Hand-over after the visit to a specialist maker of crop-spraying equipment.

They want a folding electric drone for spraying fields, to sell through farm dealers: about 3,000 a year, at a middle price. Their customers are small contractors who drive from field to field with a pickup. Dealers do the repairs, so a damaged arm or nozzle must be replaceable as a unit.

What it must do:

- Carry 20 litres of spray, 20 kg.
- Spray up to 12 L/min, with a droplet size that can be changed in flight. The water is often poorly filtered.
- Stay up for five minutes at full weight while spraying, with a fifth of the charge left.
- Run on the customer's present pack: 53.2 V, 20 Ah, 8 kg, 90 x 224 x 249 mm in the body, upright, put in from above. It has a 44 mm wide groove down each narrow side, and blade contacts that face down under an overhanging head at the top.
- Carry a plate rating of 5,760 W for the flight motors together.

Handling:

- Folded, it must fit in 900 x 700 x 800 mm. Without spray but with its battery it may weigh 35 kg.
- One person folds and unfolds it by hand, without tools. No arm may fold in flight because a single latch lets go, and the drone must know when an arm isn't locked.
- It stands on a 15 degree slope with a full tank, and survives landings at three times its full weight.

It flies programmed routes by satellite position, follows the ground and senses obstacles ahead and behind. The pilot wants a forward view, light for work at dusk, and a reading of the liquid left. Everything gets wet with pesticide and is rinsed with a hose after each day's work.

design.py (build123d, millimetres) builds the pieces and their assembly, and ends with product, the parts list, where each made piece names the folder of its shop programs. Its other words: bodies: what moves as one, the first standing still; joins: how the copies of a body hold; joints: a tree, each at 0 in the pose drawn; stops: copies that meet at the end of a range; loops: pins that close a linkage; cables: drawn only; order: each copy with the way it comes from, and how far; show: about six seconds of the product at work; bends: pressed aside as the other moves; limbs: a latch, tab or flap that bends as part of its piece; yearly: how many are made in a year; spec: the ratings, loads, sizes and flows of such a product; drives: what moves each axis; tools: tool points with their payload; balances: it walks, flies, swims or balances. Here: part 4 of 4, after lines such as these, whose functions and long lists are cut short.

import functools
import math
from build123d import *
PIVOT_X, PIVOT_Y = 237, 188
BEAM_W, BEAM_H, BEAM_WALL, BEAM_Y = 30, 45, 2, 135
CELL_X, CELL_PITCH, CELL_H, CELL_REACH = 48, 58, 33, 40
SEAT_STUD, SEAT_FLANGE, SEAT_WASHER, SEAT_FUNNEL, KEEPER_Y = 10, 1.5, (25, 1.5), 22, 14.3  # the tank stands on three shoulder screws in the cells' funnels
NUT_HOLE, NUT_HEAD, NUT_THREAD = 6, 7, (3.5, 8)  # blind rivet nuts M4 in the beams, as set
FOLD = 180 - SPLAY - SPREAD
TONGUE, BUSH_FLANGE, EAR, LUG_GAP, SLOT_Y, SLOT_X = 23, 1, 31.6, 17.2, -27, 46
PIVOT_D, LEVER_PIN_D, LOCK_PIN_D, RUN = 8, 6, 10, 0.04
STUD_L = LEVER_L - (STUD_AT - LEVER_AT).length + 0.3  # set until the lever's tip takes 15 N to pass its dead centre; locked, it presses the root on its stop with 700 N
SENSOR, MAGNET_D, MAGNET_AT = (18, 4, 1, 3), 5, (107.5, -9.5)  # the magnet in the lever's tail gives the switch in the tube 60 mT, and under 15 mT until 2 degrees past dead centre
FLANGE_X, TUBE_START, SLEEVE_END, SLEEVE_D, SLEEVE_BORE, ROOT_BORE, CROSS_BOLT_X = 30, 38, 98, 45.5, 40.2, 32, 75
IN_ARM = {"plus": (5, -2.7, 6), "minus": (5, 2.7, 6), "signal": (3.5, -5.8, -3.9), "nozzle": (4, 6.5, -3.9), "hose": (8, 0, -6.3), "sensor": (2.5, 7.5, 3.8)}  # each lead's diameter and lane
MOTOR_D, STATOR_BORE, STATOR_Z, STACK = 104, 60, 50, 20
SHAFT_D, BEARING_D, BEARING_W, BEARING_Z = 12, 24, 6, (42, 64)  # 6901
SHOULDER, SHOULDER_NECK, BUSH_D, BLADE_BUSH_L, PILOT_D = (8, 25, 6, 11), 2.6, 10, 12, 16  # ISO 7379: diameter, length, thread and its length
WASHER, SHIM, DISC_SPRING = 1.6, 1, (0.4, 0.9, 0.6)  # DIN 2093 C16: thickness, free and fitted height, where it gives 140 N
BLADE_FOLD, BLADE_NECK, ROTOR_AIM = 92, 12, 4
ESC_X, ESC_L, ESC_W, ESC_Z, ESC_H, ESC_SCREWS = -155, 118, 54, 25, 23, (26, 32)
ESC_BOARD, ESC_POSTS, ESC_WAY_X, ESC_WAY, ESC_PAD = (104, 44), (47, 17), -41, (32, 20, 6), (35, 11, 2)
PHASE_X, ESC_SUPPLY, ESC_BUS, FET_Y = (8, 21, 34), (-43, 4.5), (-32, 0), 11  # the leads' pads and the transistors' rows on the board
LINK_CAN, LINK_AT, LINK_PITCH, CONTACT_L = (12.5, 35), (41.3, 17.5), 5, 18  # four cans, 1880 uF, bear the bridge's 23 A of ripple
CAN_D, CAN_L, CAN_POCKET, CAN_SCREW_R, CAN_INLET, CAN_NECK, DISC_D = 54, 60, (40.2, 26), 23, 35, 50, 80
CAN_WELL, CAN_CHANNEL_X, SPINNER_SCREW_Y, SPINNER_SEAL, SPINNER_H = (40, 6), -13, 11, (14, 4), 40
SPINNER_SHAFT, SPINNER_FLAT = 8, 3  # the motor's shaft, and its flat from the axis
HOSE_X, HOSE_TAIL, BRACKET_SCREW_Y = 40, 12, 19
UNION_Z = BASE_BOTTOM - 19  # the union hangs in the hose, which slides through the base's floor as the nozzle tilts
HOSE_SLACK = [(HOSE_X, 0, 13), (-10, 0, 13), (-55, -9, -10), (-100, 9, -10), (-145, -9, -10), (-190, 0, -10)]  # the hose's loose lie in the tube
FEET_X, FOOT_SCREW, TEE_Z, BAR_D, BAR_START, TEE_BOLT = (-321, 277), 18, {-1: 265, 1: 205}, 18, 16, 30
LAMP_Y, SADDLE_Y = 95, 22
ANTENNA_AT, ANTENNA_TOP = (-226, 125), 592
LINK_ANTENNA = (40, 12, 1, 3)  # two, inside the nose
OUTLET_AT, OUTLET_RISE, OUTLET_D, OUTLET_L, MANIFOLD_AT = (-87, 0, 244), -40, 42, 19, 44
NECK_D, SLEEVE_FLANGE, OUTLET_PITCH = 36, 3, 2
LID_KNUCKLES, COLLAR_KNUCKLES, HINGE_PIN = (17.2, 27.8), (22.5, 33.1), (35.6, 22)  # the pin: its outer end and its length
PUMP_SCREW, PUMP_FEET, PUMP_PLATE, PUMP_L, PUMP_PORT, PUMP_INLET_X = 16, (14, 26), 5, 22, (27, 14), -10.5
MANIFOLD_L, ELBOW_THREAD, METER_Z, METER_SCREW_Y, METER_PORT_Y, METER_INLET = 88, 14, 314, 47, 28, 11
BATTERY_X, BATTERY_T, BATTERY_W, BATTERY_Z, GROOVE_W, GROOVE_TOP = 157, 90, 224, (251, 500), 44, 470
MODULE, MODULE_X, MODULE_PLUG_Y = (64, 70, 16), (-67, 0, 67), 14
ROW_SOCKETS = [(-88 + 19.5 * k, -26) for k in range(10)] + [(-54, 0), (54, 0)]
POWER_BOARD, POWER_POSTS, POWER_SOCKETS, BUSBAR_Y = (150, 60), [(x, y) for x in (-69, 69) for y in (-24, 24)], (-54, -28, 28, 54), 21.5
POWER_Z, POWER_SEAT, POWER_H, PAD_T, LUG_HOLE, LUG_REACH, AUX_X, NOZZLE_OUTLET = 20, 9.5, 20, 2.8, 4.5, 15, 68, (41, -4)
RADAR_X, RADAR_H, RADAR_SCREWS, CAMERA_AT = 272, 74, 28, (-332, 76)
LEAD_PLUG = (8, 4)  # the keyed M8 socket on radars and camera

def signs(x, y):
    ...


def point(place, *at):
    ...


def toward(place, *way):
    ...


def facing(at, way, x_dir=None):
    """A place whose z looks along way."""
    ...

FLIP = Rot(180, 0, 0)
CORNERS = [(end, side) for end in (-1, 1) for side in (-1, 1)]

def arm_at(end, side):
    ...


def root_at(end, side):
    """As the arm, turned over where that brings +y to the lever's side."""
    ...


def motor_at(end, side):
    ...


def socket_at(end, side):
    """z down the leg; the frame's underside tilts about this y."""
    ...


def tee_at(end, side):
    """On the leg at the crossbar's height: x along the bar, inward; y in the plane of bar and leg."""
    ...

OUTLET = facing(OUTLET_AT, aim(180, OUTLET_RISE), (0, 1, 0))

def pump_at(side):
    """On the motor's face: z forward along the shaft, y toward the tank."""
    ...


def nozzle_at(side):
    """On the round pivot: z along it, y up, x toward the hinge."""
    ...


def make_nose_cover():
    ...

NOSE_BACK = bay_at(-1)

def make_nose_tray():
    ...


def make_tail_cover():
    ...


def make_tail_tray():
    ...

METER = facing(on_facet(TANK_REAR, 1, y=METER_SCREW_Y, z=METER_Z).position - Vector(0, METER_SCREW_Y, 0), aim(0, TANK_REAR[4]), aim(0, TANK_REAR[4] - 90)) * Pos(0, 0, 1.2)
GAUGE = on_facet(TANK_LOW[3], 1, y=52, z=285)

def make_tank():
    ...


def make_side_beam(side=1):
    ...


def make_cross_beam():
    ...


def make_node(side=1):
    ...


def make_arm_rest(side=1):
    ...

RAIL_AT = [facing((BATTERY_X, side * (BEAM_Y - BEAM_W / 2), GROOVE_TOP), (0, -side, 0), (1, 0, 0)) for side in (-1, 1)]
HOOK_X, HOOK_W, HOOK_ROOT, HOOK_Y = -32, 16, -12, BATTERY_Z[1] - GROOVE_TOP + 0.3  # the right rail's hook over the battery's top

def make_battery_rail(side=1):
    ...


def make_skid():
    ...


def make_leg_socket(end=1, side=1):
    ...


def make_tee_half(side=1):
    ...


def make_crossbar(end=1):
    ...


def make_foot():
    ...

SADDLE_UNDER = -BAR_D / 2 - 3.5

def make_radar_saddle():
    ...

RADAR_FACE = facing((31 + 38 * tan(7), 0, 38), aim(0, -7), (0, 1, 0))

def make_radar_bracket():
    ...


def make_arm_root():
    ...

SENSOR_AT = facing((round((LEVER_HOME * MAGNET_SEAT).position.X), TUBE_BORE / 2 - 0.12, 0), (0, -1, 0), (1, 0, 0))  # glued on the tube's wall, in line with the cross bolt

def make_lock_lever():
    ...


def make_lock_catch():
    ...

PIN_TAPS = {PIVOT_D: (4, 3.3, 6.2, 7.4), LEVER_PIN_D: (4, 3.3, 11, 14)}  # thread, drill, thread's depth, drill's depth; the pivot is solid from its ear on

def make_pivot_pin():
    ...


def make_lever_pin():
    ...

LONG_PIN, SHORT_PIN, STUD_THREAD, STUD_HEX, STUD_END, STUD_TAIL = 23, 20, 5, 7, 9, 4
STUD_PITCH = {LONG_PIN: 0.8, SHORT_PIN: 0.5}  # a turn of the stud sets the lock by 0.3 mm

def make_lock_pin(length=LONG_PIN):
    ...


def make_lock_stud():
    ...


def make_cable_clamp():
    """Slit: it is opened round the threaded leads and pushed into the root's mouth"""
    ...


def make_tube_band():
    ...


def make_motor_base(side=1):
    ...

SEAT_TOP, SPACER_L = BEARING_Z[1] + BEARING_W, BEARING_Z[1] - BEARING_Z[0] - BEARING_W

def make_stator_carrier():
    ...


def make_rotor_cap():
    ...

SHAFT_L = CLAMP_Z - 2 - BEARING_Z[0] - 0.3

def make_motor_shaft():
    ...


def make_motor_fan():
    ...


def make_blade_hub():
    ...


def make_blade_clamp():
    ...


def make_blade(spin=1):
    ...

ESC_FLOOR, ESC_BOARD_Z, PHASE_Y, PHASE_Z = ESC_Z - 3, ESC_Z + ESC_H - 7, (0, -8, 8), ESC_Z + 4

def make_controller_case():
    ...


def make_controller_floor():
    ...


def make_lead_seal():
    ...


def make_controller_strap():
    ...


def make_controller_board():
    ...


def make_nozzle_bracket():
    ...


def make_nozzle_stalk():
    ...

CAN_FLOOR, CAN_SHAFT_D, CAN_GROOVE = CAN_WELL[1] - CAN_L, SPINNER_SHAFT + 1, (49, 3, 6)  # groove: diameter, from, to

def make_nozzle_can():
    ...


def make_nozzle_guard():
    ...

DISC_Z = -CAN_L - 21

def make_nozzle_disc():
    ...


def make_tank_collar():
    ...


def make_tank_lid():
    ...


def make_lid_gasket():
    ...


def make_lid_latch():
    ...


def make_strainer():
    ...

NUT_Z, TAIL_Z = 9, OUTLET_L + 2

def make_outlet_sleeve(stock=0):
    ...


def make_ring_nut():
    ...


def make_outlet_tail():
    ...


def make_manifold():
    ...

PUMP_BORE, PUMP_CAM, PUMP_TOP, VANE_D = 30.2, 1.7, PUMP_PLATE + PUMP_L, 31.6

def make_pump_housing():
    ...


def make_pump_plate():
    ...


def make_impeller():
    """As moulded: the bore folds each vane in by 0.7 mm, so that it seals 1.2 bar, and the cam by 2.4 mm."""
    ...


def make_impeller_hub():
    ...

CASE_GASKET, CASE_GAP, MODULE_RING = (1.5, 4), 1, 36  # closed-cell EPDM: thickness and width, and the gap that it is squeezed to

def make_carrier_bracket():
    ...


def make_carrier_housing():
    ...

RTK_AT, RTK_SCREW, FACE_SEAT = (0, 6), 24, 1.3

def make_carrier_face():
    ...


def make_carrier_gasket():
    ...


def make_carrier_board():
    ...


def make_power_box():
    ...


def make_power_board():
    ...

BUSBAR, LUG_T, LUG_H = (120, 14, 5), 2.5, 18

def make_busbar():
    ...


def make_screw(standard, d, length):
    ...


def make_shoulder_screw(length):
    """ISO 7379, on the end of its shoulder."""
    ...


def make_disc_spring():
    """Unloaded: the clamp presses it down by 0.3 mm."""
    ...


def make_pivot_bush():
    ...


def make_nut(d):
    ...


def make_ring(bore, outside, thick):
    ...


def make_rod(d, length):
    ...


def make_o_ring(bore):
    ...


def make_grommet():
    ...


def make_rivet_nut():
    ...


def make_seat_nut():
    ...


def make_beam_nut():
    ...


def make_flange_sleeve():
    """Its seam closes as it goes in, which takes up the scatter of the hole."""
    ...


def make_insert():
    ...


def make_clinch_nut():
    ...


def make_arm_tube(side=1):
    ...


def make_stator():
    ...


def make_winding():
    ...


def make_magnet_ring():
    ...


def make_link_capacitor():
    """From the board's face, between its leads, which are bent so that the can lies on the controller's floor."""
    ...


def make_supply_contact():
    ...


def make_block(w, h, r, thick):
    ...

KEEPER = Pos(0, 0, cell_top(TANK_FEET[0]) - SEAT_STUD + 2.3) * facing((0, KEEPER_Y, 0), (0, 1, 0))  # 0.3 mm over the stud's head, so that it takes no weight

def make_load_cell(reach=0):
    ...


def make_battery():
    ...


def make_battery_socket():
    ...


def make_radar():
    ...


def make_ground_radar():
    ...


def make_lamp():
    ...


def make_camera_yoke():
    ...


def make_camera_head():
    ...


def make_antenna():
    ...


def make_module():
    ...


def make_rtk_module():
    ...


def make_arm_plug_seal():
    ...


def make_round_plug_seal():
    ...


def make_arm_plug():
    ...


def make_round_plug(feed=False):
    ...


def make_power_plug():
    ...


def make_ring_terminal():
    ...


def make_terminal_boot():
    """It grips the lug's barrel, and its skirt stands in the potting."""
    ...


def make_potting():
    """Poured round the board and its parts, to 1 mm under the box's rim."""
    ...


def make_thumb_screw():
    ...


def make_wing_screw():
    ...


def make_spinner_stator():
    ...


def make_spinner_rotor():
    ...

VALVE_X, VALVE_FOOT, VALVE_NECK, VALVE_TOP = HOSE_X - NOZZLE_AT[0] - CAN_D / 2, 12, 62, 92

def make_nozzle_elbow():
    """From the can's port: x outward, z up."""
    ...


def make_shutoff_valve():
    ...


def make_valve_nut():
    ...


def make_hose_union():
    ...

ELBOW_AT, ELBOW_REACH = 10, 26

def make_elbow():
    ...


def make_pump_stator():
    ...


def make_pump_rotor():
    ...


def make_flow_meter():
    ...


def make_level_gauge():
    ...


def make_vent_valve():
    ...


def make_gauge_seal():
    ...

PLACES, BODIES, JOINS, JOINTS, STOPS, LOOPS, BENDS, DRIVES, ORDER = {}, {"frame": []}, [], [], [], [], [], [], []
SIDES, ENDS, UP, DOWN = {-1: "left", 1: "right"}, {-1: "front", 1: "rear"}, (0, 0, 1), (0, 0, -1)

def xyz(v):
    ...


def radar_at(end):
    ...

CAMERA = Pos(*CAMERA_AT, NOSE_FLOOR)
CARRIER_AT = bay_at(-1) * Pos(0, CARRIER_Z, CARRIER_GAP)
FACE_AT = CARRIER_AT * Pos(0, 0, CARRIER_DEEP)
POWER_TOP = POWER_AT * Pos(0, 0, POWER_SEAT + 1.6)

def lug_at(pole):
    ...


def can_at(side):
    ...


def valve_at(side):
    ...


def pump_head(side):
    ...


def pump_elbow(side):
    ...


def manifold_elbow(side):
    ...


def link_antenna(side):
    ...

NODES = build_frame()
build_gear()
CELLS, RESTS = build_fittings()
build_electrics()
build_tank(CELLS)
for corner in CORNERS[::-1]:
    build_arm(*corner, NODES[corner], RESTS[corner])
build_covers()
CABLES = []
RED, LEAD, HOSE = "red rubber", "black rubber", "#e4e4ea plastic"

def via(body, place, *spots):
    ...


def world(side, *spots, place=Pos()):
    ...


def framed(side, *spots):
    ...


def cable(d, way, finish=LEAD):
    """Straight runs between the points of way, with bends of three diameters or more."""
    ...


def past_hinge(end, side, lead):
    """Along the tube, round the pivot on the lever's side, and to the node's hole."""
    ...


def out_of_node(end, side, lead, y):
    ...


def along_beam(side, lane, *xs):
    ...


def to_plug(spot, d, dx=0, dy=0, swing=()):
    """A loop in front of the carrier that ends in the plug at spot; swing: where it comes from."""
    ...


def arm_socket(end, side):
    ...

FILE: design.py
def wire_arm(end, side):
    arm, motor, out = f"{ENDS[end]} {SIDES[side]} arm", motor_at(end, side), -end * side
    esc, socket = motor * Pos(ESC_X, 0, 0), arm_socket(end, side)
    for x, y in zip(PHASE_X, PHASE_Y):
        cable(4, via(arm, esc, (x, 0, ESC_BOARD_Z), (x + 7, y, PHASE_Z)) + via(arm, motor, (-39.5, y, PHASE_Z), (-39.5, y, STATOR_Z - 3.4)))
    for lead, finish, z in (("plus", RED, -5), ("minus", LEAD, 5)):
        start = via(arm, esc, (ESC_SUPPLY[0], math.copysign(ESC_SUPPLY[1], z), ESC_BOARD_Z - CONTACT_L), (ESC_SUPPLY[0], z * 0.6, 6)) + past_hinge(end, side, lead)
        if end < 0:
            y, middle = POWER_SOCKETS[2], along_beam(side, lead, -272 - z / 2, 283) + framed(side, (324, 84, POWER_Z + z))
        else:
            y, middle = POWER_SOCKETS[3], out_of_node(end, side, lead, 120) + framed(side, (307, 96, POWER_Z + z))
        cable(5, start + middle + framed(side, (315 - 9 * end, y, POWER_Z + z)) + via("frame", POWER_TOP, (side * y, z, 24)), finish)
    start = via(arm, esc, (*ESC_BUS, ESC_BOARD_Z - CONTACT_L), (*ESC_BUS, 12), (ESC_BUS[0] - 6, out * IN_ARM["signal"][1], -2)) + past_hinge(end, side, "signal")
    _, v, z = IN_ARM["sensor"]
    sensor = via(arm, root_at(end, side) * SENSOR_AT, (-SENSOR[0] / 2, 0, 1.5), (-SENSOR[0], 0, 1.5)) + via(arm, arm_at(end, side), (CROSS_BOLT_X + 12, out * v, z)) + past_hinge(end, side, "sensor")[1:]
    if end < 0:
        cable(3.5, start + out_of_node(end, side, "signal", 133) + to_plug(socket, 3.5, dy=2, swing=[(-side * 128, 0)]))
        cable(2.5, sensor + out_of_node(end, side, "sensor", 133) + to_plug(socket, 2.5, dy=-3, swing=[(-side * 126, -6)]))
        return
    cable(3.5, start + along_beam(side, "signal", 268, -290) + to_plug(socket, 3.5, dy=3, swing=[(-side * 130, 26)]))
    cable(2.5, sensor + along_beam(side, "sensor", 278, -290) + to_plug(socket, 2.5, dx=3 * side, dy=-2, swing=[(-side * 128, 20)]))
    stalk, pivot = f"{SIDES[side]} nozzle", nozzle_at(side)
    start = via(stalk, can_at(side), (0, 0, SPINNER_H - CAN_POCKET[1])) + via(stalk, pivot, (0, -38, 0), (-30, -38, 0))
    start += via(arm, motor, (HOSE_X + 1, 8.9, -96), (HOSE_X, 8.9, 10), (0, 8.9, 10))
    outlet = via("frame", POWER_TOP, *[(side * NOZZLE_OUTLET[0], NOZZLE_OUTLET[1], z) for z in (32, 14)])
    cable(4, start + past_hinge(end, side, "nozzle") + out_of_node(end, side, "nozzle", 120) + framed(side, (298, 90, 6), (298, 70, 6)) + outlet)
    cable(3, outlet[::-1] + framed(side, (294, 70, 0), (290, 112, 0)) + along_beam(side, "nozzle", 278, -290) + to_plug(socket, 3, dx=-3 * side, dy=-2, swing=[(-side * 124, 16)]))
    union = via(arm, motor, (HOSE_X, 0, UNION_Z), *HOSE_SLACK)
    to_meter = framed(side, (268, 112, 40), (226, 112, 44), (190, 131, 29), (124, 133, 29)) + world(side, (95, 101, 462), (90, 60, 404))
    cable(8, union + past_hinge(end, side, "hose") + out_of_node(end, side, "hose", 124) + to_meter + via("frame", METER, (-56, side * METER_PORT_Y, 10), (-30, side * METER_PORT_Y, 10)), HOSE)
    cable(12, via(arm, motor, (HOSE_X, 0, UNION_Z - 2), (HOSE_X, 0, -60)) + via(stalk, valve_at(side), (0, 0, VALVE_TOP + 20), (0, 0, VALVE_TOP - 2)), HOSE)


def from_row(k, d, side):
    """From a plug of the bottom row, back under the carrier and out through the nose's grommet."""
    x, y = ROW_SOCKETS[k]
    return to_plug((x, y), d, swing=[(x, y - 7.1 * d)])[::-1] + via("frame", NOSE_BACK, (-side * 62 + (k - 4.5), -55, 24), (-side * 62 + (k - 4.5), -55, -18))

def wire_body():
    for side in SIDES:
        elbow, head = manifold_elbow(side), pump_head(side)
        cable(12, via("frame", elbow, (ELBOW_REACH - 2, 0, ELBOW_AT), (ELBOW_REACH + 12, 0, ELBOW_AT)) + via("frame", head, (PUMP_INLET_X, 0, PUMP_TOP + 24), (PUMP_INLET_X, 0, PUMP_TOP + 12)), "clear")
        cable(12, via("frame", pump_elbow(side), (ELBOW_REACH - 2, 0, ELBOW_AT), (ELBOW_REACH + 32, 0, ELBOW_AT)) + via("frame", METER, (METER_INLET, side * 96, 10), (METER_INLET, side * 50, 10)), "clear")
        lamp, leg_top = Pos(tee_at(-1, side).position.X, side * LAMP_Y, TEE_Z[-1] + BAR_D / 2), socket_at(-1, side).position
        cable(3.5, from_row(7 if side < 0 else 2, 3.5, side) + world(side, (leg_top.X - 36, 104, 415), (lamp.position.X + 50, 128, 335)) + via("frame", lamp, (36, 0, 20), (17, 0, 20)))
        cell = framed(side, (CELL_X - 23, BEAM_Y, 36), (4, BEAM_Y, 36), (-20, 126, 25), (-180, 126, 25), (-240, 80, 38))
        cable(3, cell + via("frame", FACE_AT, (-side * 60, 47, 6)) + to_plug(ROW_SOCKETS[10 + (side < 0)], 3, dy=2, swing=[(-side * 54, 40)]))
        coax = world(side, (*ANTENNA_AT, ANTENNA_TOP - 44.5), (*ANTENNA_AT, 536), (-250, 80, 546))
        cable(2.5, coax + via("frame", FACE_AT, (-side * 16, 47, -14), (-side * 16, 47, 9), (-side * 16, RTK_AT[1] + 21.2, 9)))
        coax = via("frame", link_antenna(side), (LINK_ANTENNA[0] / 2, 0, 2), (LINK_ANTENNA[0] / 2 + 8, 0, 6))
        cable(2, coax + via("frame", CARRIER_AT, *[(MODULE_X[2] - side * 12, y, z) for y, z in ((52, 30), (52, -8), (MODULE[1] / 2 - 0.4, -8))]))
        feed = world(side, (BATTERY_X + BATTERY_T / 2 + 23, 30, 468)) + framed(side, (250, 30, 62), (324, 48 if side > 0 else 30, 63))
        cable(10, feed + via("frame", lug_at(side), (LUG_REACH, 0, 53), (LUG_REACH, 0, LUG_H)), RED if side > 0 else LEAD)
    cable(3, framed(1, (-PIVOT_X - 14, 0, 32), (-PIVOT_X - 24, 0, 38)) + via("frame", FACE_AT, (-30, 47, 6)) + to_plug(ROW_SOCKETS[10], 3, dy=-2, swing=[(-34, 36)]))
    for k, side, lane, start in ((9, -1, "outer", via("frame", POWER_TOP, (-AUX_X, 0, 0), (-AUX_X, 0, 24)) + framed(-1, (290, 118, 8))),
                                 (8, -1, "inner", framed(-1, (PIVOT_X - 16, 37, 36), (PIVOT_X - 16, 56, 36), (PIVOT_X + 6, 92, 34), (288, 98, 26))),
                                 (0, 1, "outer", via("frame", radar_at(1) * RADAR_FACE, (0, 0, -LEAD_PLUG[1]), (0, 0, -16.5)) + via("frame", radar_at(1), (20, 0, 6), (20, 0, -15)) + framed(1, (290, 100, -20))),
                                 (1, 1, "inner", GROUND_LEAD + framed(1, (292, 106, 0)))):
        x, y = ROW_SOCKETS[k]
        cable(4, start + along_beam(side, lane, 278, -284) + via("frame", FACE_AT, (-side * 126, y - 4, 22)) + to_plug((x, y), 4, swing=[(-side * 118, y - 4)]))
    front = radar_at(-1)
    cable(4, to_plug(ROW_SOCKETS[4], 4, swing=[(ROW_SOCKETS[4][0], -52)])[::-1] + via("frame", front, (21, 0, -16), (20, 0, 6)) + via("frame", front * RADAR_FACE, (0, 0, -16.5), (0, 0, -LEAD_PLUG[1])))
    cable(3, to_plug(ROW_SOCKETS[3], 3, swing=[(ROW_SOCKETS[3][0] - 20, -46)])[::-1] + via("frame", CAMERA, (0, 0, 16), (0, 0, LEAD_PLUG[1])))
    harness = [(-190, 80, 452), (-132, 119, 448), (-47, 119, 436), (24, 119, 408), (66, 114, 380)]
    for side, k in ((-1, 6), (1, 5)):
        cable(5, from_row(k, 5, side) + world(side, *harness, (74, 82, 330), (66, 62, 270)) + via("frame", pump_at(side), (0, 0, -52)))
    cable(3, from_row(6, 3, -1) + world(-1, *[(x, y, z + 5) for x, y, z in harness]) + via("frame", METER, (-60, -60, 8), (-40, -10, 8), (-19, -10, 8)))
    cable(3, from_row(5, 3, 1) + world(1, (-172, 56, 420), (-170, 54, 326)) + via("frame", GAUGE, (0, 0, 26), (0, 0, 12)))


GROUND_LEAD = via("frame", Pos(tee_at(1, 1).position.X, 0, TEE_Z[1] + SADDLE_UNDER), (-24, 0, LEAD_PLUG[1]), (-24, 0, 26), (-22, 140, 36), (-58, 128, 130)) + world(1, (282, 78, 340), (282, 78, 392))
for corner in CORNERS:
    wire_arm(*corner)
wire_body()


# ---------------------------------------------------------------- pieces
ALU, CAST, INOX, ALLOY = "aluminium 6061-T6", "aluminium A380", "stainless steel 303", "alloy steel 42CrMo4"
NYLON = "PA6-GF30"
LINED = "mild steel strip with sintered bronze and PTFE lining"
DARK, GREY, BLACK, SHELL, BRIGHT, GREEN = "#36363c paint", "#5c5c64 paint", "#38383e plastic", "#9496a6 plastic", "stainless steel", "green plastic"
MOTOR, SPINNER = "frameless outrunner motor 9620, 80 rpm/V, 54 V 1440 W", "enclosed brushless motor 3020, 330 rpm/V, 54 V 500 W, with driver"
PUMP_MOTOR, GIMBAL = "brushless motor 3952, 54 V 80 W, with driver", "gimbal camera 1080p with tilt servo, 12 V 3 W"


def made(folder, material, finish, **more):
    return {"folder": folder, "material": material, "finish": finish, **more}


def bought(name, finish, grams, **more):
    return {"bought": name, "finish": finish, "grams": grams, **more}


def tapped(d, place, depth, pitch=None, male=False):
    """A thread that runs from place against its z."""
    return {"male": male, "d": d, "pitch": pitch or {3: 0.5, 4: 0.7, 5: 0.8, 6: 1, 10: 1.5}[d], "from": xyz(place.position), "to": xyz(point(place, 0, 0, -depth))}


def copies(name, piece):
    return [place * piece for place in PLACES[name]]


MODULE_TAPS = [tapped(3, Pos(s * 24, s * -27, 0), 7) for s in SIDES]
SHOULDER_THREAD = [tapped(SHOULDER[2], Pos(0, 0, -SHOULDER_NECK), SHOULDER[3] - SHOULDER_NECK, male=True)]
PIECES = {
    "Side beam left": made("side_beam_left", ALU, DARK),
    "Side beam right": made("side_beam_right", ALU, DARK),
    "Cross beam": made("cross_beam", ALU, DARK),
    "Node left": made("node_left", ALU, DARK),
    "Node right": made("node_right", ALU, DARK),
    "Arm rest left": made("arm_rest_left", NYLON, BLACK),
    "Arm rest right": made("arm_rest_right", NYLON, BLACK),
    "Battery rail left": made("battery_rail_left", NYLON, BLACK),
    "Battery rail right": made("battery_rail_right", NYLON, BLACK),
    "Skid": made("skid", ALU, DARK),
    "Crossbar front": made("crossbar_front", ALU, DARK),
    "Crossbar rear": made("crossbar_rear", ALU, DARK),
    "Leg socket front left": made("leg_socket_front_left", NYLON, BLACK),
    "Leg socket front right": made("leg_socket_front_right", NYLON, BLACK),
    "Leg socket rear left": made("leg_socket_rear_left", NYLON, BLACK),
    "Leg socket rear right": made("leg_socket_rear_right", NYLON, BLACK),
    "Tee half left": made("tee_half_left", NYLON, BLACK),
    "Tee half right": made("tee_half_right", NYLON, BLACK),
    "Foot": made("foot", "TPU", BLACK),
    "Radar saddle": made("radar_saddle", NYLON, BLACK),
    "Radar bracket": made("radar_bracket", NYLON, BLACK),
    "Arm root": made("arm_root", CAST, DARK),
    "Lock lever": made("lock_lever", CAST, GREY),
    "Lock catch": made("lock_catch", "acetal (POM)", BLACK, flexible=True),
    "Pivot pin": made("pivot_pin", ALLOY, "nickel", threads=[tapped(4, Pos(0, 0, -2 * EAR) * FLIP, PIN_TAPS[PIVOT_D][2])]),
    "Lever pin": made("lever_pin", INOX, BRIGHT, threads=[tapped(4, Pos(0, 0, -2 * TONGUE) * FLIP, 11)]),
    "Long pin": made("long_pin", INOX, BRIGHT, threads=[tapped(STUD_THREAD, facing((5, 0, 0), (1, 0, 0)), 10, STUD_PITCH[LONG_PIN])]),
    "Short pin": made("short_pin", INOX, BRIGHT, threads=[tapped(STUD_THREAD, facing((5, 0, 0), (1, 0, 0)), 10, STUD_PITCH[SHORT_PIN])]),
    "Lock stud": made("lock_stud", INOX, BRIGHT, threads=[tapped(STUD_THREAD, facing((0, 0, s * (STUD_L / 2 + STUD_TAIL)), (0, 0, s)), 11, pitch, True) for s, pitch in zip(SIDES, STUD_PITCH.values())]),
    "Tube band": made("tube_band", "rubber EPDM", "black rubber"),
    "Cable clamp": made("cable_clamp", "rubber EPDM", "black rubber"),
    "Lead seal": made("lead_seal", "rubber EPDM", "black rubber"),
    "Motor base left": made("motor_base_left", NYLON, BLACK),
    "Motor base right": made("motor_base_right", NYLON, BLACK),
    "Stator carrier": made("stator_carrier", CAST, DARK),
    "Rotor cap": made("rotor_cap", CAST, DARK),
    "Motor shaft": made("motor_shaft", ALLOY, "nickel", threads=[tapped(6, Pos(0, 0, -SHAFT_L) * FLIP, 15)]),
    "Motor fan": made("motor_fan", NYLON, BLACK),
    "Blade hub": made("blade_hub", CAST, DARK),
    "Blade clamp": made("blade_clamp", CAST, DARK),
    "Blade CW": made("blade_cw", NYLON, "#48484e plastic"),
    "Blade CCW": made("blade_ccw", NYLON, "#48484e plastic"),
    "Controller case": made("controller_case", CAST, GREY),
    "Controller floor": made("controller_floor", NYLON, BLACK),
    "Controller strap": made("controller_strap", NYLON, "#48484e plastic"),
    "Controller board": made("controller_board", "FR4", GREEN),
    "Nozzle bracket": made("nozzle_bracket", NYLON, BLACK),
    "Nozzle stalk": made("nozzle_stalk", NYLON, BLACK),
    "Nozzle can": made("nozzle_can", ALU, DARK),
    "Nozzle guard": made("nozzle_guard", "PP", BLACK),
    "Nozzle disc": made("nozzle_disc", "acetal (POM)", BLACK),
    "Tank": made("tank", "HDPE", "#dcdce2 plastic"),
    "Tank collar": made("tank_collar", "HDPE", BLACK),
    "Tank lid": made("tank_lid", "PP", BLACK),
    "Lid gasket": made("lid_gasket", "foam", "black rubber"),
    "Lid latch": made("lid_latch", NYLON, BLACK),
    "Strainer": made("strainer", "PP", "white plastic"),
    "Outlet sleeve": made("outlet_sleeve", "HDPE", BLACK, threads=[tapped(OUTLET_D, Pos(0, 0, OUTLET_L), OUTLET_L - NUT_Z, OUTLET_PITCH, True)]),
    "Ring nut": made("ring_nut", "PP", BLACK, threads=[tapped(OUTLET_D, Pos(0, 0, NUT_Z) * FLIP, 11, OUTLET_PITCH)]),
    "Outlet tail": made("outlet_tail", "PP", BLACK),
    "Manifold": made("manifold", "PP", BLACK),
    "Pump housing": made("pump_housing", "PBT-GF30", BLACK),
    "Pump plate": made("pump_plate", "PBT-GF30", BLACK),
    "Impeller hub": made("impeller_hub", "PBT-GF30", BLACK),
    "Impeller": made("impeller", "rubber FKM", "black rubber"),
    "Nose cover": made("nose_cover", "ASA", SHELL),
    "Nose tray": made("nose_tray", "ASA", SHELL),
    "Tail cover": made("tail_cover", "ASA", SHELL),
    "Tail tray": made("tail_tray", "ASA", SHELL),
    "Carrier bracket": made("carrier_bracket", "aluminium 5052-H32", DARK),
    "Carrier housing": made("carrier_housing", NYLON, BLACK),
    "Carrier face": made("carrier_face", NYLON, BLACK),
    "Carrier gasket": made("carrier_gasket", "foam", "black rubber"),
    "Carrier board": made("carrier_board", "FR4", GREEN),
    "Power box": made("power_box", "PA6-GF30 V0", BLACK),
    "Power board": made("power_board", "FR4", GREEN),
    "Busbar": made("busbar", "copper", "tin"),
    "Arm tube left": bought("carbon fibre tube 40 x 37 x 559, drilled, left", "#303034 plastic", 158),
    "Arm tube right": bought("carbon fibre tube 40 x 37 x 559, drilled, right", "#303034 plastic", 158),
    "Stator": bought(MOTOR, "steel", 330),
    "Winding": bought(MOTOR, "copper", 210),
    "Magnet ring": bought(MOTOR, DARK, 215),
    "Outer spacer": bought("spacer tube 21 x 23.9 x 16", "aluminium", 4),
    "Inner spacer": bought("spacer tube 12.1 x 15 x 16", "aluminium", 3),
    "Shaft washer": bought("washer 6.4 x 15.5 x 1.5", BRIGHT, 2),
    "Thermal pad": bought("silicone thermal pad 35 x 11 x 2, 6 W/m K", "grey rubber", 3, material="silicone"),
    "Link capacitor": bought("low-ESR electrolytic capacitor 470 uF 80 V, 12.5 x 35, 30 mOhm", BLACK, 7),
    "Supply contact": bought("sleeved bullet connector 5.5 mm, both halves, 100 A; the pin is on the board at plus, on the lead at minus", "#e8a020 plastic", 4),
    "Bus plug": bought("sealed board socket with its latching plug, 3 ways, keyed, 8 mm", BLACK, 2),
    "Arm sensor": bought("potted Hall switch 18 x 4 x 3, 12 V, on at 15 mT", BLACK, 2),
    "Load cell": bought("sealed load cell 50 kg with amplifier, 12 V, CAN, funnel seat", DARK, 85, threads=[tapped(4, KEEPER, KEEPER_Y - 6.75)]),
    "Front load cell": bought("sealed cantilever load cell 50 kg with amplifier, 12 V, CAN, funnel seat", DARK, 110),
    "Battery": bought("lithium battery 14S 53.2 V 20 Ah 35C in a hard case, with switch, fuse, thermistor and protection board", "#d4d4da plastic", 8000),
    "Battery socket": bought("floating blade socket 300 A with two 25 mm2 silicone leads", BLACK, 230),
    "Obstacle radar": bought("obstacle radar 77 GHz 12 V 4 W", BLACK, 150, threads=[tapped(4, Pos(s * RADAR_SCREWS, 0, 0) * FLIP, 8) for s in SIDES]),
    "Ground radar": bought("terrain radar 24 GHz 12 V 2 W", BLACK, 95, threads=[tapped(4, Pos(0, s * SADDLE_Y, 0), 9.5) for s in SIDES]),
    "Headlamp": bought("LED headlamp 54 V 40 W", DARK, 70, threads=[tapped(4, FLIP, 9)]),
    "Camera yoke": bought(GIMBAL, BLACK, 45, threads=[tapped(3, Pos(s * 12, 0, 0), 6) for s in SIDES]),
    "Camera head": bought(GIMBAL, BLACK, 35),
    "Antenna": bought("helical GNSS antenna", BLACK, 22),
    "Link antenna": bought("adhesive dipole antenna 2.4 and 5.8 GHz with coaxial lead", BLACK, 4),
    "Flight controller": bought("flight controller module 12 V 3 W", DARK, 95, threads=MODULE_TAPS),
    "Power module": bought("DC-DC module 18-120 V to 12 V 5 A", DARK, 115, threads=MODULE_TAPS),
    "Radio module": bought("radio and video link module 12 V 5 W", DARK, 90, threads=MODULE_TAPS),
    "RTK module": bought("RTK positioning module 5 V 1 W", BLACK, 45, threads=[tapped(3, Pos(s * RTK_SCREW, 0, 0) * FLIP, 7) for s in SIDES]),
    "Arm plug": bought("sealed latching plug, 8 ways, keyed", "#3c9ad8 plastic", 9, material="PA6"),
    "Round plug": bought("sealed latching plug, 6 ways, keyed", "#d8a030 plastic", 5, material="PA6"),
    "Arm plug seal": bought("sealed latching plug, 8 ways, keyed", "black rubber", 0.3, material="silicone"),
    "Round plug seal": bought("sealed latching plug, 6 ways, keyed", "black rubber", 0.2, material="silicone"),
    "Feed plug": bought("sealed latching XT30 plug with its board socket, 15 A", "#c0281e plastic", 6, material="PA6"),
    "Feed plug seal": bought("sealed latching XT30 plug with its board socket, 15 A", "black rubber", 0.2, material="silicone"),
    "Power plug": bought("XT90 socket with its plug in a sealing boot, 90 A", "#e8a020 plastic", 16),
    "Ring terminal": bought("right-angle cable lug M6, 25 mm2, sleeved", "tin", 18),
    "Terminal boot": bought("silicone boot for a right-angle lug M6", "black rubber", 3, material="silicone"),
    "Potting": bought("polyurethane potting resin, 120 ml", BLACK, 150, material="polyurethane resin"),
    "Grommet": bought("rubber grommet 25 x 20, 2.5 mm panel", "black rubber", 3, material="rubber"),
    "Beam nut": bought("blind rivet nut M4, small countersunk head, sheet 0.5-3, steel", "zinc steel", 1.1, threads=[tapped(4, Pos(0, 0, -NUT_THREAD[0]), NUT_THREAD[1] - NUT_THREAD[0])]),
    "Rivet nut": bought("closed-end sealing rivet nut M4", BRIGHT, 2, threads=[tapped(4, Pos(0, 0, 1), 13)]),
    "Seat nut": bought("closed-end sealing rivet nut M6", BRIGHT, 5, threads=[tapped(6, Pos(0, 0, SEAT_FLANGE), 16)]),
    "Seat washer": bought("penny washer M6, 25 x 1.5, stainless", BRIGHT, 5.4),
    "Shoulder screw 8x10": bought("shoulder screw 8 x 10, M6, ISO 7379, stainless", BRIGHT, 11, threads=SHOULDER_THREAD),
    "Thumb screw M4x10": bought("knurled thumb screw M4 x 10, with collar and locking patch", BRIGHT, 8.5, threads=[tapped(4, Pos(), 10, male=True)]),
    "Wing screw": bought("wing screw M6 x 18", BLACK, 14, threads=[tapped(6, Pos(), 18, male=True)]),
    "Nozzle motor stator": bought(SPINNER, DARK, 135, threads=[tapped(3, Pos(0, s * SPINNER_SCREW_Y, 0) * FLIP, 8) for s in SIDES]),
    "Nozzle motor rotor": bought(SPINNER, "steel", 75, threads=[tapped(3, Pos(0, 0, DISC_Z + 6 + CAN_POCKET[1]) * FLIP, 7)]),
    "Nozzle seal": bought("shaft seal 8 x 14 x 4 FKM", "black rubber", 1, material="rubber FKM"),
    "Nozzle elbow": bought("swivel push-in elbow M10 x 1.5, 12 mm", BLACK, 8, threads=[tapped(10, facing((0, 0, 0), (1, 0, 0)), 8, male=True)]),
    "Shut-off valve": bought("in-line anti-drip valve, 12 mm", "#e4e4ea plastic", 16, threads=[tapped(14, Pos(0, 0, VALVE_NECK + 10), 10, 1.5, True)]),
    "Valve nut": bought("hose nut M14 x 1.5, 12 mm", BLACK, 5, threads=[tapped(14, Pos(0, 0, VALVE_NECK) * FLIP, 11, 1.5)]),
    "Hose union": bought("straight barbed reducer for hoses of 8 and 12, with ferrules", HOSE, 6),
    "Elbow": bought("swivel hose elbow M14 x 1.5, 12 mm", BLACK, 12, threads=[tapped(ELBOW_THREAD, Pos(), 9, 1.5, True)]),
    "Pump motor stator": bought(PUMP_MOTOR, DARK, 170, threads=[tapped(3, Pos(*spot, 0), 5) for spot in signs(PUMP_SCREW, PUMP_SCREW)]),
    "Pump motor rotor": bought(PUMP_MOTOR, "steel", 80),
    "Pump seal": bought("shaft seal 6 x 14 x 4 FKM", "black rubber", 1, material="rubber FKM"),
    "Outlet gasket": bought("flat gasket 31 x 35.5 x 2.4 FKM", "black rubber", 1, material="rubber FKM"),
    "Lid pin": bought("knurled pin 4 x 22, stainless", BRIGHT, 2),
    "Latch pin": bought("knurled pin 4 x 36, stainless", BRIGHT, 3.5),
    "Flow meter": bought("ultrasonic flow meter, two channels, 12 V", BLACK, 120),
    "Level gauge": bought("float level switch, 13 mm", BLACK, 15),
    "Vent valve": bought("duckbill air inlet valve, 8 mm, FKM", "black rubber", 1, material="rubber FKM"),
    "Gauge seal": bought("top-hat grommet 16 x 13 FKM", "black rubber", 1, material="rubber FKM"),
    "Shoulder screw 8x25": bought("shoulder screw 8 x 25, M6, ISO 7379, 12.9", "zinc steel", 17, material="alloy steel 12.9", threads=SHOULDER_THREAD),
    "Blade bush": bought("wrapped composite bush 8 x 10 x 12", "tin", 2.5, material=LINED),
    "Shim ring": bought("shim ring 8 x 16 x 1, stainless", BRIGHT, 1.2),
    "Disc spring": bought("disc spring DIN 2093 C, 16 x 8.2 x 0.4, 154 N", BRIGHT, 0.5, material="stainless spring steel 301", flexible=True),
    "Pivot bush": bought("flanged composite bush 8 x 10 x 7.5, flange 15", "tin", 2.3, material=LINED),
    "Pivot washer": bought("large or penny washer ISO7093 M4, 12 x 1, zinc steel", "zinc steel", 0.8),
    "Flange sleeve": bought("split compression limiter M5 for a 7 mm hole, 4.5 long, stainless spring steel", BRIGHT, 0.5),
    "Bearing outer ring": {"bought": "BEARING 6901"},
    "Bearing inner ring": {"bought": "BEARING 6901"},
    "Washer 8": {"bought": "NYLON M8"},
    "Clinch nut": {"bought": "CLINCH M4"},
    "Stud": {"bought": "STUD M6x16"},
    "Insert": {"bought": "INSERT M5x7"},
    "Wave washer": {"bought": "DIN137 M6"},
    "Sealing washer": {"bought": "NYLON M3"},
    "Nut M4": {"bought": "ISO10511 M4"},
    "Nut M6": {"bought": "ISO4032 M6"},
    "Magnet": {"bought": "MAGNET 5x2"},
    "Pump O-ring": {"bought": "ORING 32x1.5"},
    "Module O-ring": {"bought": "ORING 36x1.5"},
    "Cap screw M4x35": {"bought": "ISO4762 M4x35", "finish": BRIGHT},
    "Cap screw M4x55": {"bought": "ISO4762 M4x55", "finish": BRIGHT},
    "Cap screw M4x60": {"bought": "ISO4762 M4x60", "finish": BRIGHT},
    "Screw M3x10": {"bought": "ISO7380 M3x10", "finish": BRIGHT},
    "Screw M3x12": {"bought": "ISO7380 M3x12", "finish": BRIGHT},
    "Screw M3x14": {"bought": "ISO7380 M3x14", "finish": BRIGHT},
    "Screw M3x35": {"bought": "ISO7380 M3x35", "finish": BRIGHT},
    "Screw M3x6": {"bought": "ISO7380 M3x6", "finish": BRIGHT},
    "Screw M3x8": {"bought": "ISO7380 M3x8", "finish": BRIGHT},
    "Screw M4x10": {"bought": "ISO7380 M4x10", "finish": BRIGHT},
    "Screw M4x12": {"bought": "ISO7380 M4x12", "finish": BRIGHT},
    "Screw M4x14": {"bought": "ISO7380 M4x14", "finish": BRIGHT},
    "Screw M4x16": {"bought": "ISO7380 M4x16", "finish": BRIGHT},
    "Screw M4x20": {"bought": "ISO7380 M4x20", "finish": BRIGHT},
    "Screw M4x25": {"bought": "ISO7380 M4x25", "finish": BRIGHT},
    "Screw M4x30": {"bought": "ISO7380 M4x30", "finish": BRIGHT},
    "Screw M4x35": {"bought": "ISO7380 M4x35", "finish": BRIGHT},
    "Screw M4x40": {"bought": "ISO7380 M4x40", "finish": BRIGHT},
    "Screw M4x6": {"bought": "ISO7380 M4x6", "finish": BRIGHT},
    "Screw M4x8": {"bought": "ISO7380 M4x8", "finish": BRIGHT},
    "Screw M5x10": {"bought": "ISO7380 M5x10", "finish": BRIGHT},
    "Screw M5x16": {"bought": "ISO7380 M5x16", "finish": BRIGHT},
    "Screw M6x12": {"bought": "ISO7380 M6x12", "finish": BRIGHT},
    "Tapping screw 2.9x13": {"bought": "TAPPING 2.9x13", "finish": BRIGHT},
    "Tapping screw 2.9x16": {"bought": "TAPPING 2.9x16", "finish": BRIGHT},
    "Tapping screw 2.9x9.5": {"bought": "TAPPING 2.9x9.5", "finish": BRIGHT},
    "Tapping screw 3.5x19": {"bought": "TAPPING 3.5x19", "finish": BRIGHT},
}

if __name__ == "__main__":
    assembly = Compound(children=[
        *copies("Side beam left", make_side_beam(-1)),  # Side beam left
        *copies("Side beam right", make_side_beam(1)),  # Side beam right
        *copies("Cross beam", make_cross_beam()),  # Cross beam
        *copies("Node left", make_node(-1)),  # Node left
        *copies("Node right", make_node(1)),  # Node right
        *copies("Arm rest left", make_arm_rest(-1)),  # Arm rest left
        *copies("Arm rest right", make_arm_rest(1)),  # Arm rest right
        *copies("Battery rail left", make_battery_rail(-1)),  # Battery rail left
        *copies("Battery rail right", make_battery_rail(1)),  # Battery rail right
        *copies("Skid", make_skid()),  # Skid
        *copies("Crossbar front", make_crossbar(-1)),  # Crossbar front
        *copies("Crossbar rear", make_crossbar(1)),  # Crossbar rear
        *copies("Leg socket front left", make_leg_socket(-1, -1)),  # Leg socket front left
        *copies("Leg socket front right", make_leg_socket(-1, 1)),  # Leg socket front right
        *copies("Leg socket rear left", make_leg_socket(1, -1)),  # Leg socket rear left
        *copies("Leg socket rear right", make_leg_socket(1, 1)),  # Leg socket rear right
        *copies("Tee half left", make_tee_half(-1)),  # Tee half left
        *copies("Tee half right", make_tee_half(1)),  # Tee half right
        *copies("Foot", make_foot()),  # Foot
        *copies("Radar saddle", make_radar_saddle()),  # Radar saddle
        *copies("Radar bracket", make_radar_bracket()),  # Radar bracket
        *copies("Arm root", make_arm_root()),  # Arm root
        *copies("Lock lever", make_lock_lever()),  # Lock lever
        *copies("Lock catch", make_lock_catch()),  # Lock catch
        *copies("Pivot pin", make_pivot_pin()),  # Pivot pin
        *copies("Lever pin", make_lever_pin()),  # Lever pin
        *copies("Long pin", make_lock_pin(LONG_PIN)),  # Long pin
        *copies("Short pin", make_lock_pin(SHORT_PIN)),  # Short pin
        *copies("Lock stud", make_lock_stud()),  # Lock stud
        *copies("Tube band", make_tube_band()),  # Tube band
        *copies("Cable clamp", make_cable_clamp()),  # Cable clamp
        *copies("Lead seal", make_lead_seal()),  # Lead seal
        *copies("Motor base left", make_motor_base(-1)),  # Motor base left
        *copies("Motor base right", make_motor_base(1)),  # Motor base right
        *copies("Stator carrier", make_stator_carrier()),  # Stator carrier
        *copies("Rotor cap", make_rotor_cap()),  # Rotor cap
        *copies("Motor shaft", make_motor_shaft()),  # Motor shaft
        *copies("Motor fan", make_motor_fan()),  # Motor fan
        *copies("Blade hub", make_blade_hub()),  # Blade hub
        *copies("Blade clamp", make_blade_clamp()),  # Blade clamp
        *copies("Blade CW", make_blade(-1)),  # Blade CW
        *copies("Blade CCW", make_blade(1)),  # Blade CCW
        *copies("Controller case", make_controller_case()),  # Controller case
        *copies("Controller floor", make_controller_floor()),  # Controller floor
        *copies("Controller strap", make_controller_strap()),  # Controller strap
        *copies("Controller board", make_controller_board()),  # Controller board
        *copies("Nozzle bracket", make_nozzle_bracket()),  # Nozzle bracket
        *copies("Nozzle stalk", make_nozzle_stalk()),  # Nozzle stalk
        *copies("Nozzle can", make_nozzle_can()),  # Nozzle can
        *copies("Nozzle guard", make_nozzle_guard()),  # Nozzle guard
        *copies("Nozzle disc", make_nozzle_disc()),  # Nozzle disc
        *copies("Tank", make_tank()),  # Tank
        *copies("Tank collar", make_tank_collar()),  # Tank collar
        *copies("Tank lid", make_tank_lid()),  # Tank lid
        *copies("Lid gasket", make_lid_gasket()),  # Lid gasket
        *copies("Lid latch", make_lid_latch()),  # Lid latch
        *copies("Strainer", make_strainer()),  # Strainer
        *copies("Outlet sleeve", make_outlet_sleeve()),  # Outlet sleeve
        *copies("Ring nut", make_ring_nut()),  # Ring nut
        *copies("Outlet tail", make_outlet_tail()),  # Outlet tail
        *copies("Manifold", make_manifold()),  # Manifold
        *copies("Pump housing", make_pump_housing()),  # Pump housing
        *copies("Pump plate", make_pump_plate()),  # Pump plate
        *copies("Impeller hub", make_impeller_hub()),  # Impeller hub
        *copies("Impeller", make_impeller()),  # Impeller
        *copies("Nose cover", make_nose_cover()),  # Nose cover
        *copies("Nose tray", make_nose_tray()),  # Nose tray
        *copies("Tail cover", make_tail_cover()),  # Tail cover
        *copies("Tail tray", make_tail_tray()),  # Tail tray
        *copies("Carrier bracket", make_carrier_bracket()),  # Carrier bracket
        *copies("Carrier housing", make_carrier_housing()),  # Carrier housing
        *copies("Carrier face", make_carrier_face()),  # Carrier face
        *copies("Carrier gasket", make_carrier_gasket()),  # Carrier gasket
        *copies("Carrier board", make_carrier_board()),  # Carrier board
        *copies("Power box", make_power_box()),  # Power box
        *copies("Power board", make_power_board()),  # Power board
        *copies("Busbar", make_busbar()),  # Busbar
        *copies("Arm tube left", make_arm_tube(-1)),  # Arm tube left
        *copies("Arm tube right", make_arm_tube(1)),  # Arm tube right
        *copies("Stator", make_stator()),  # Stator
        *copies("Winding", make_winding()),  # Winding
        *copies("Magnet ring", make_magnet_ring()),  # Magnet ring
        *copies("Outer spacer", make_ring(21, BEARING_D - 0.1, SPACER_L)),  # Outer spacer
        *copies("Inner spacer", make_ring(SHAFT_D + 0.1, 15, SPACER_L)),  # Inner spacer
        *copies("Shaft washer", make_ring(6.4, 15.5, 1.5)),  # Shaft washer
        *copies("Thermal pad", make_block(*ESC_PAD, 2)),  # Thermal pad
        *copies("Link capacitor", make_link_capacitor()),  # Link capacitor
        *copies("Supply contact", make_supply_contact()),  # Supply contact
        *copies("Bus plug", make_rod(8, CONTACT_L)),  # Bus plug
        *copies("Arm sensor", make_block(*SENSOR)),  # Arm sensor
        *copies("Load cell", make_load_cell()),  # Load cell
        *copies("Front load cell", make_load_cell(CELL_REACH)),  # Front load cell
        *copies("Battery", make_battery()),  # Battery
        *copies("Battery socket", make_battery_socket()),  # Battery socket
        *copies("Obstacle radar", make_radar()),  # Obstacle radar
        *copies("Ground radar", make_ground_radar()),  # Ground radar
        *copies("Headlamp", make_lamp()),  # Headlamp
        *copies("Camera yoke", make_camera_yoke()),  # Camera yoke
        *copies("Camera head", make_camera_head()),  # Camera head
        *copies("Antenna", make_antenna()),  # Antenna
        *copies("Link antenna", make_block(*LINK_ANTENNA)),  # Link antenna
        *copies("Flight controller", make_module()),  # Flight controller
        *copies("Power module", make_module()),  # Power module
        *copies("Radio module", make_module()),  # Radio module
        *copies("RTK module", make_rtk_module()),  # RTK module
        *copies("Arm plug", make_arm_plug()),  # Arm plug
        *copies("Round plug", make_round_plug()),  # Round plug
        *copies("Arm plug seal", make_arm_plug_seal()),  # Arm plug seal
        *copies("Round plug seal", make_round_plug_seal()),  # Round plug seal
        *copies("Feed plug", make_round_plug(True)),  # Feed plug
        *copies("Feed plug seal", make_round_plug_seal()),  # Feed plug seal
        *copies("Power plug", make_power_plug()),  # Power plug
        *copies("Ring terminal", make_ring_terminal()),  # Ring terminal
        *copies("Terminal boot", make_terminal_boot()),  # Terminal boot
        *copies("Potting", make_potting()),  # Potting
        *copies("Grommet", make_grommet()),  # Grommet
        *copies("Beam nut", make_beam_nut()),  # Beam nut
        *copies("Rivet nut", make_rivet_nut()),  # Rivet nut
        *copies("Seat nut", make_seat_nut()),  # Seat nut
        *copies("Seat washer", make_ring(6.4, *SEAT_WASHER)),  # Seat washer
        *copies("Shoulder screw 8x10", make_shoulder_screw(SEAT_STUD)),  # Shoulder screw 8x10
        *copies("Thumb screw M4x10", make_thumb_screw()),  # Thumb screw M4x10
        *copies("Wing screw", make_wing_screw()),  # Wing screw
        *copies("Nozzle motor stator", make_spinner_stator()),  # Nozzle motor stator
        *copies("Nozzle motor rotor", make_spinner_rotor()),  # Nozzle motor rotor
        *copies("Nozzle seal", make_ring(SPINNER_SHAFT, SPINNER_SEAL[0] + 0.2, SPINNER_SEAL[1])),  # Nozzle seal
        *copies("Nozzle elbow", make_nozzle_elbow()),  # Nozzle elbow
        *copies("Shut-off valve", make_shutoff_valve()),  # Shut-off valve
        *copies("Valve nut", make_valve_nut()),  # Valve nut
        *copies("Hose union", make_hose_union()),  # Hose union
        *copies("Elbow", make_elbow()),  # Elbow
        *copies("Pump motor stator", make_pump_stator()),  # Pump motor stator
        *copies("Pump motor rotor", make_pump_rotor()),  # Pump motor rotor
        *copies("Pump seal", make_ring(6, 14.2, 4)),  # Pump seal
        *copies("Outlet gasket", make_ring(31, 35.5, 2.4)),  # Outlet gasket
        *copies("Lid pin", make_rod(3.98, HINGE_PIN[1])),  # Lid pin
        *copies("Latch pin", make_rod(3.98, 36)),  # Latch pin
        *copies("Flow meter", make_flow_meter()),  # Flow meter
        *copies("Level gauge", make_level_gauge()),  # Level gauge
        *copies("Vent valve", make_vent_valve()),  # Vent valve
        *copies("Gauge seal", make_gauge_seal()),  # Gauge seal
        *copies("Shoulder screw 8x25", make_shoulder_screw(SHOULDER[1])),  # Shoulder screw 8x25

        *copies("Blade bush", make_ring(SHOULDER[0], BUSH_D, BLADE_BUSH_L)),  # Blade bush
        *copies("Shim ring", make_ring(8.1, 16, SHIM)),  # Shim ring
        *copies("Disc spring", make_disc_spring()),  # Disc spring
        *copies("Pivot bush", make_pivot_bush()),  # Pivot bush
        *copies("Pivot washer", make_ring(4.3, 12, 1)),  # Pivot washer
        *copies("Flange sleeve", make_flange_sleeve()),  # Flange sleeve
        *copies("Bearing outer ring", make_ring(16.4, BEARING_D, BEARING_W)),  # Bearing outer ring
        *copies("Bearing inner ring", make_ring(SHAFT_D, 15.8, BEARING_W)),  # Bearing inner ring
        *copies("Washer 8", make_ring(8.4, 16, WASHER)),  # Washer 8
        *copies("Clinch nut", make_clinch_nut()),  # Clinch nut
        *copies("Stud", make_rod(6, 16)),  # Stud
        *copies("Insert", make_insert()),  # Insert
        *copies("Wave washer", make_ring(6.4, 12, 0.5)),  # Wave washer
        *copies("Sealing washer", make_ring(3.2, 7, 0.5)),  # Sealing washer
        *copies("Nut M4", make_nut(4)),  # Nut M4
        *copies("Nut M6", make_nut(6)),  # Nut M6
        *copies("Magnet", make_rod(MAGNET_D, 2)),  # Magnet
        *copies("Pump O-ring", make_o_ring(32)),  # Pump O-ring
        *copies("Module O-ring", make_o_ring(MODULE_RING)),  # Module O-ring
        *copies("Cap screw M4x35", make_screw("ISO4762", 4, 35)),  # Cap screw M4x35
        *copies("Cap screw M4x55", make_screw("ISO4762", 4, 55)),  # Cap screw M4x55
        *copies("Cap screw M4x60", make_screw("ISO4762", 4, 60)),  # Cap screw M4x60
        *copies("Screw M3x10", make_screw("ISO7380", 3, 10)),  # Screw M3x10
        *copies("Screw M3x12", make_screw("ISO7380", 3, 12)),  # Screw M3x12
        *copies("Screw M3x14", make_screw("ISO7380", 3, 14)),  # Screw M3x14
        *copies("Screw M3x35", make_screw("ISO7380", 3, 35)),  # Screw M3x35
        *copies("Screw M3x6", make_screw("ISO7380", 3, 6)),  # Screw M3x6
        *copies("Screw M3x8", make_screw("ISO7380", 3, 8)),  # Screw M3x8
        *copies("Screw M4x10", make_screw("ISO7380", 4, 10)),  # Screw M4x10
        *copies("Screw M4x12", make_screw("ISO7380", 4, 12)),  # Screw M4x12
        *copies("Screw M4x14", make_screw("ISO7380", 4, 14)),  # Screw M4x14
        *copies("Screw M4x16", make_screw("ISO7380", 4, 16)),  # Screw M4x16
        *copies("Screw M4x20", make_screw("ISO7380", 4, 20)),  # Screw M4x20
        *copies("Screw M4x25", make_screw("ISO7380", 4, 25)),  # Screw M4x25
        *copies("Screw M4x30", make_screw("ISO7380", 4, 30)),  # Screw M4x30
        *copies("Screw M4x35", make_screw("ISO7380", 4, 35)),  # Screw M4x35
        *copies("Screw M4x40", make_screw("ISO7380", 4, 40)),  # Screw M4x40
        *copies("Screw M4x6", make_screw("ISO7380", 4, 6)),  # Screw M4x6
        *copies("Screw M4x8", make_screw("ISO7380", 4, 8)),  # Screw M4x8
        *copies("Screw M5x10", make_screw("ISO7380", 5, 10)),  # Screw M5x10
        *copies("Screw M5x16", make_screw("ISO7380", 5, 16)),  # Screw M5x16
        *copies("Screw M6x12", make_screw("ISO7380", 6, 12)),  # Screw M6x12
        *copies("Tapping screw 2.9x13", make_screw("TAPPING", 2.9, 13)),  # Tapping screw 2.9x13
        *copies("Tapping screw 2.9x16", make_screw("TAPPING", 2.9, 16)),  # Tapping screw 2.9x16
        *copies("Tapping screw 2.9x9.5", make_screw("TAPPING", 2.9, 9.5)),  # Tapping screw 2.9x9.5
        *copies("Tapping screw 3.5x19", make_screw("TAPPING", 3.5, 19)),  # Tapping screw 3.5x19
    ])

ARMS = {end: {f"{ENDS[end]} {name} arm": FOLD for name in SIDES.values()} for end in ENDS}
FLOWS = [{"of": "water", "bar": 0.05, "in": xyz(point(OUTLET, 0, 0, -5)), "out": xyz(point(manifold_elbow(side), ELBOW_REACH - 3, 0, ELBOW_AT)), "bore": 8} for side in SIDES]
FLOWS += [{"of": "water", "bar": 1, "in": xyz(point(valve_at(side), 0, 0, VALVE_TOP - 3)), "out": xyz(point(can_at(side), CAN_CHANNEL_X, 0, CAN_FLOOR + 2)), "bore": 4} for side in SIDES]
HOOK = {"name": "battery hook", "of": "Battery rail right-1", "box": [[HOOK_X - HOOK_W / 2 - 1, HOOK_ROOT, 0], [HOOK_X + HOOK_W / 2 + 1, HOOK_Y + 19, 12]],
        "at": xyz(point(RAIL_AT[1], HOOK_X, HOOK_ROOT, 6.2)), "axis": xyz(toward(RAIL_AT[1], -1, 0, 0)), "range": [0, 5.5]}
product = {
    "name": "Spraying drone",
    "yearly": 3000,
    "pieces": PIECES,
    "bodies": BODIES,
    "joins": JOINS,
    "joints": JOINTS,
    "stops": STOPS,
    "loops": LOOPS,
    "bends": BENDS,
    "limbs": [HOOK],
    "drives": DRIVES,
    "tools": [{"on": "Tank-1", "at": [-45, 0, 500], "payload_kg": 20}],
    "balances": True,
    "cables": CABLES,
    "order": ORDER,
    "show": [{"move": ARMS[-1], "seconds": 1.2},
             {"move": ARMS[1], "seconds": 1.2},
             {"move": {**{j["name"]: BLADE_FOLD for j in JOINTS if " blade " in j["name"]}, "camera": 60}, "seconds": 1},
             {"move": {d["joint"]: 1080 for d in DRIVES if d["joint"] != "camera"}, "seconds": 2.5, "steady": True}],
    "spec": {"size": [813, 622, 719], "grams": 31500, "volts": 53.2, "watts": 5760, "flows": FLOWS},
}
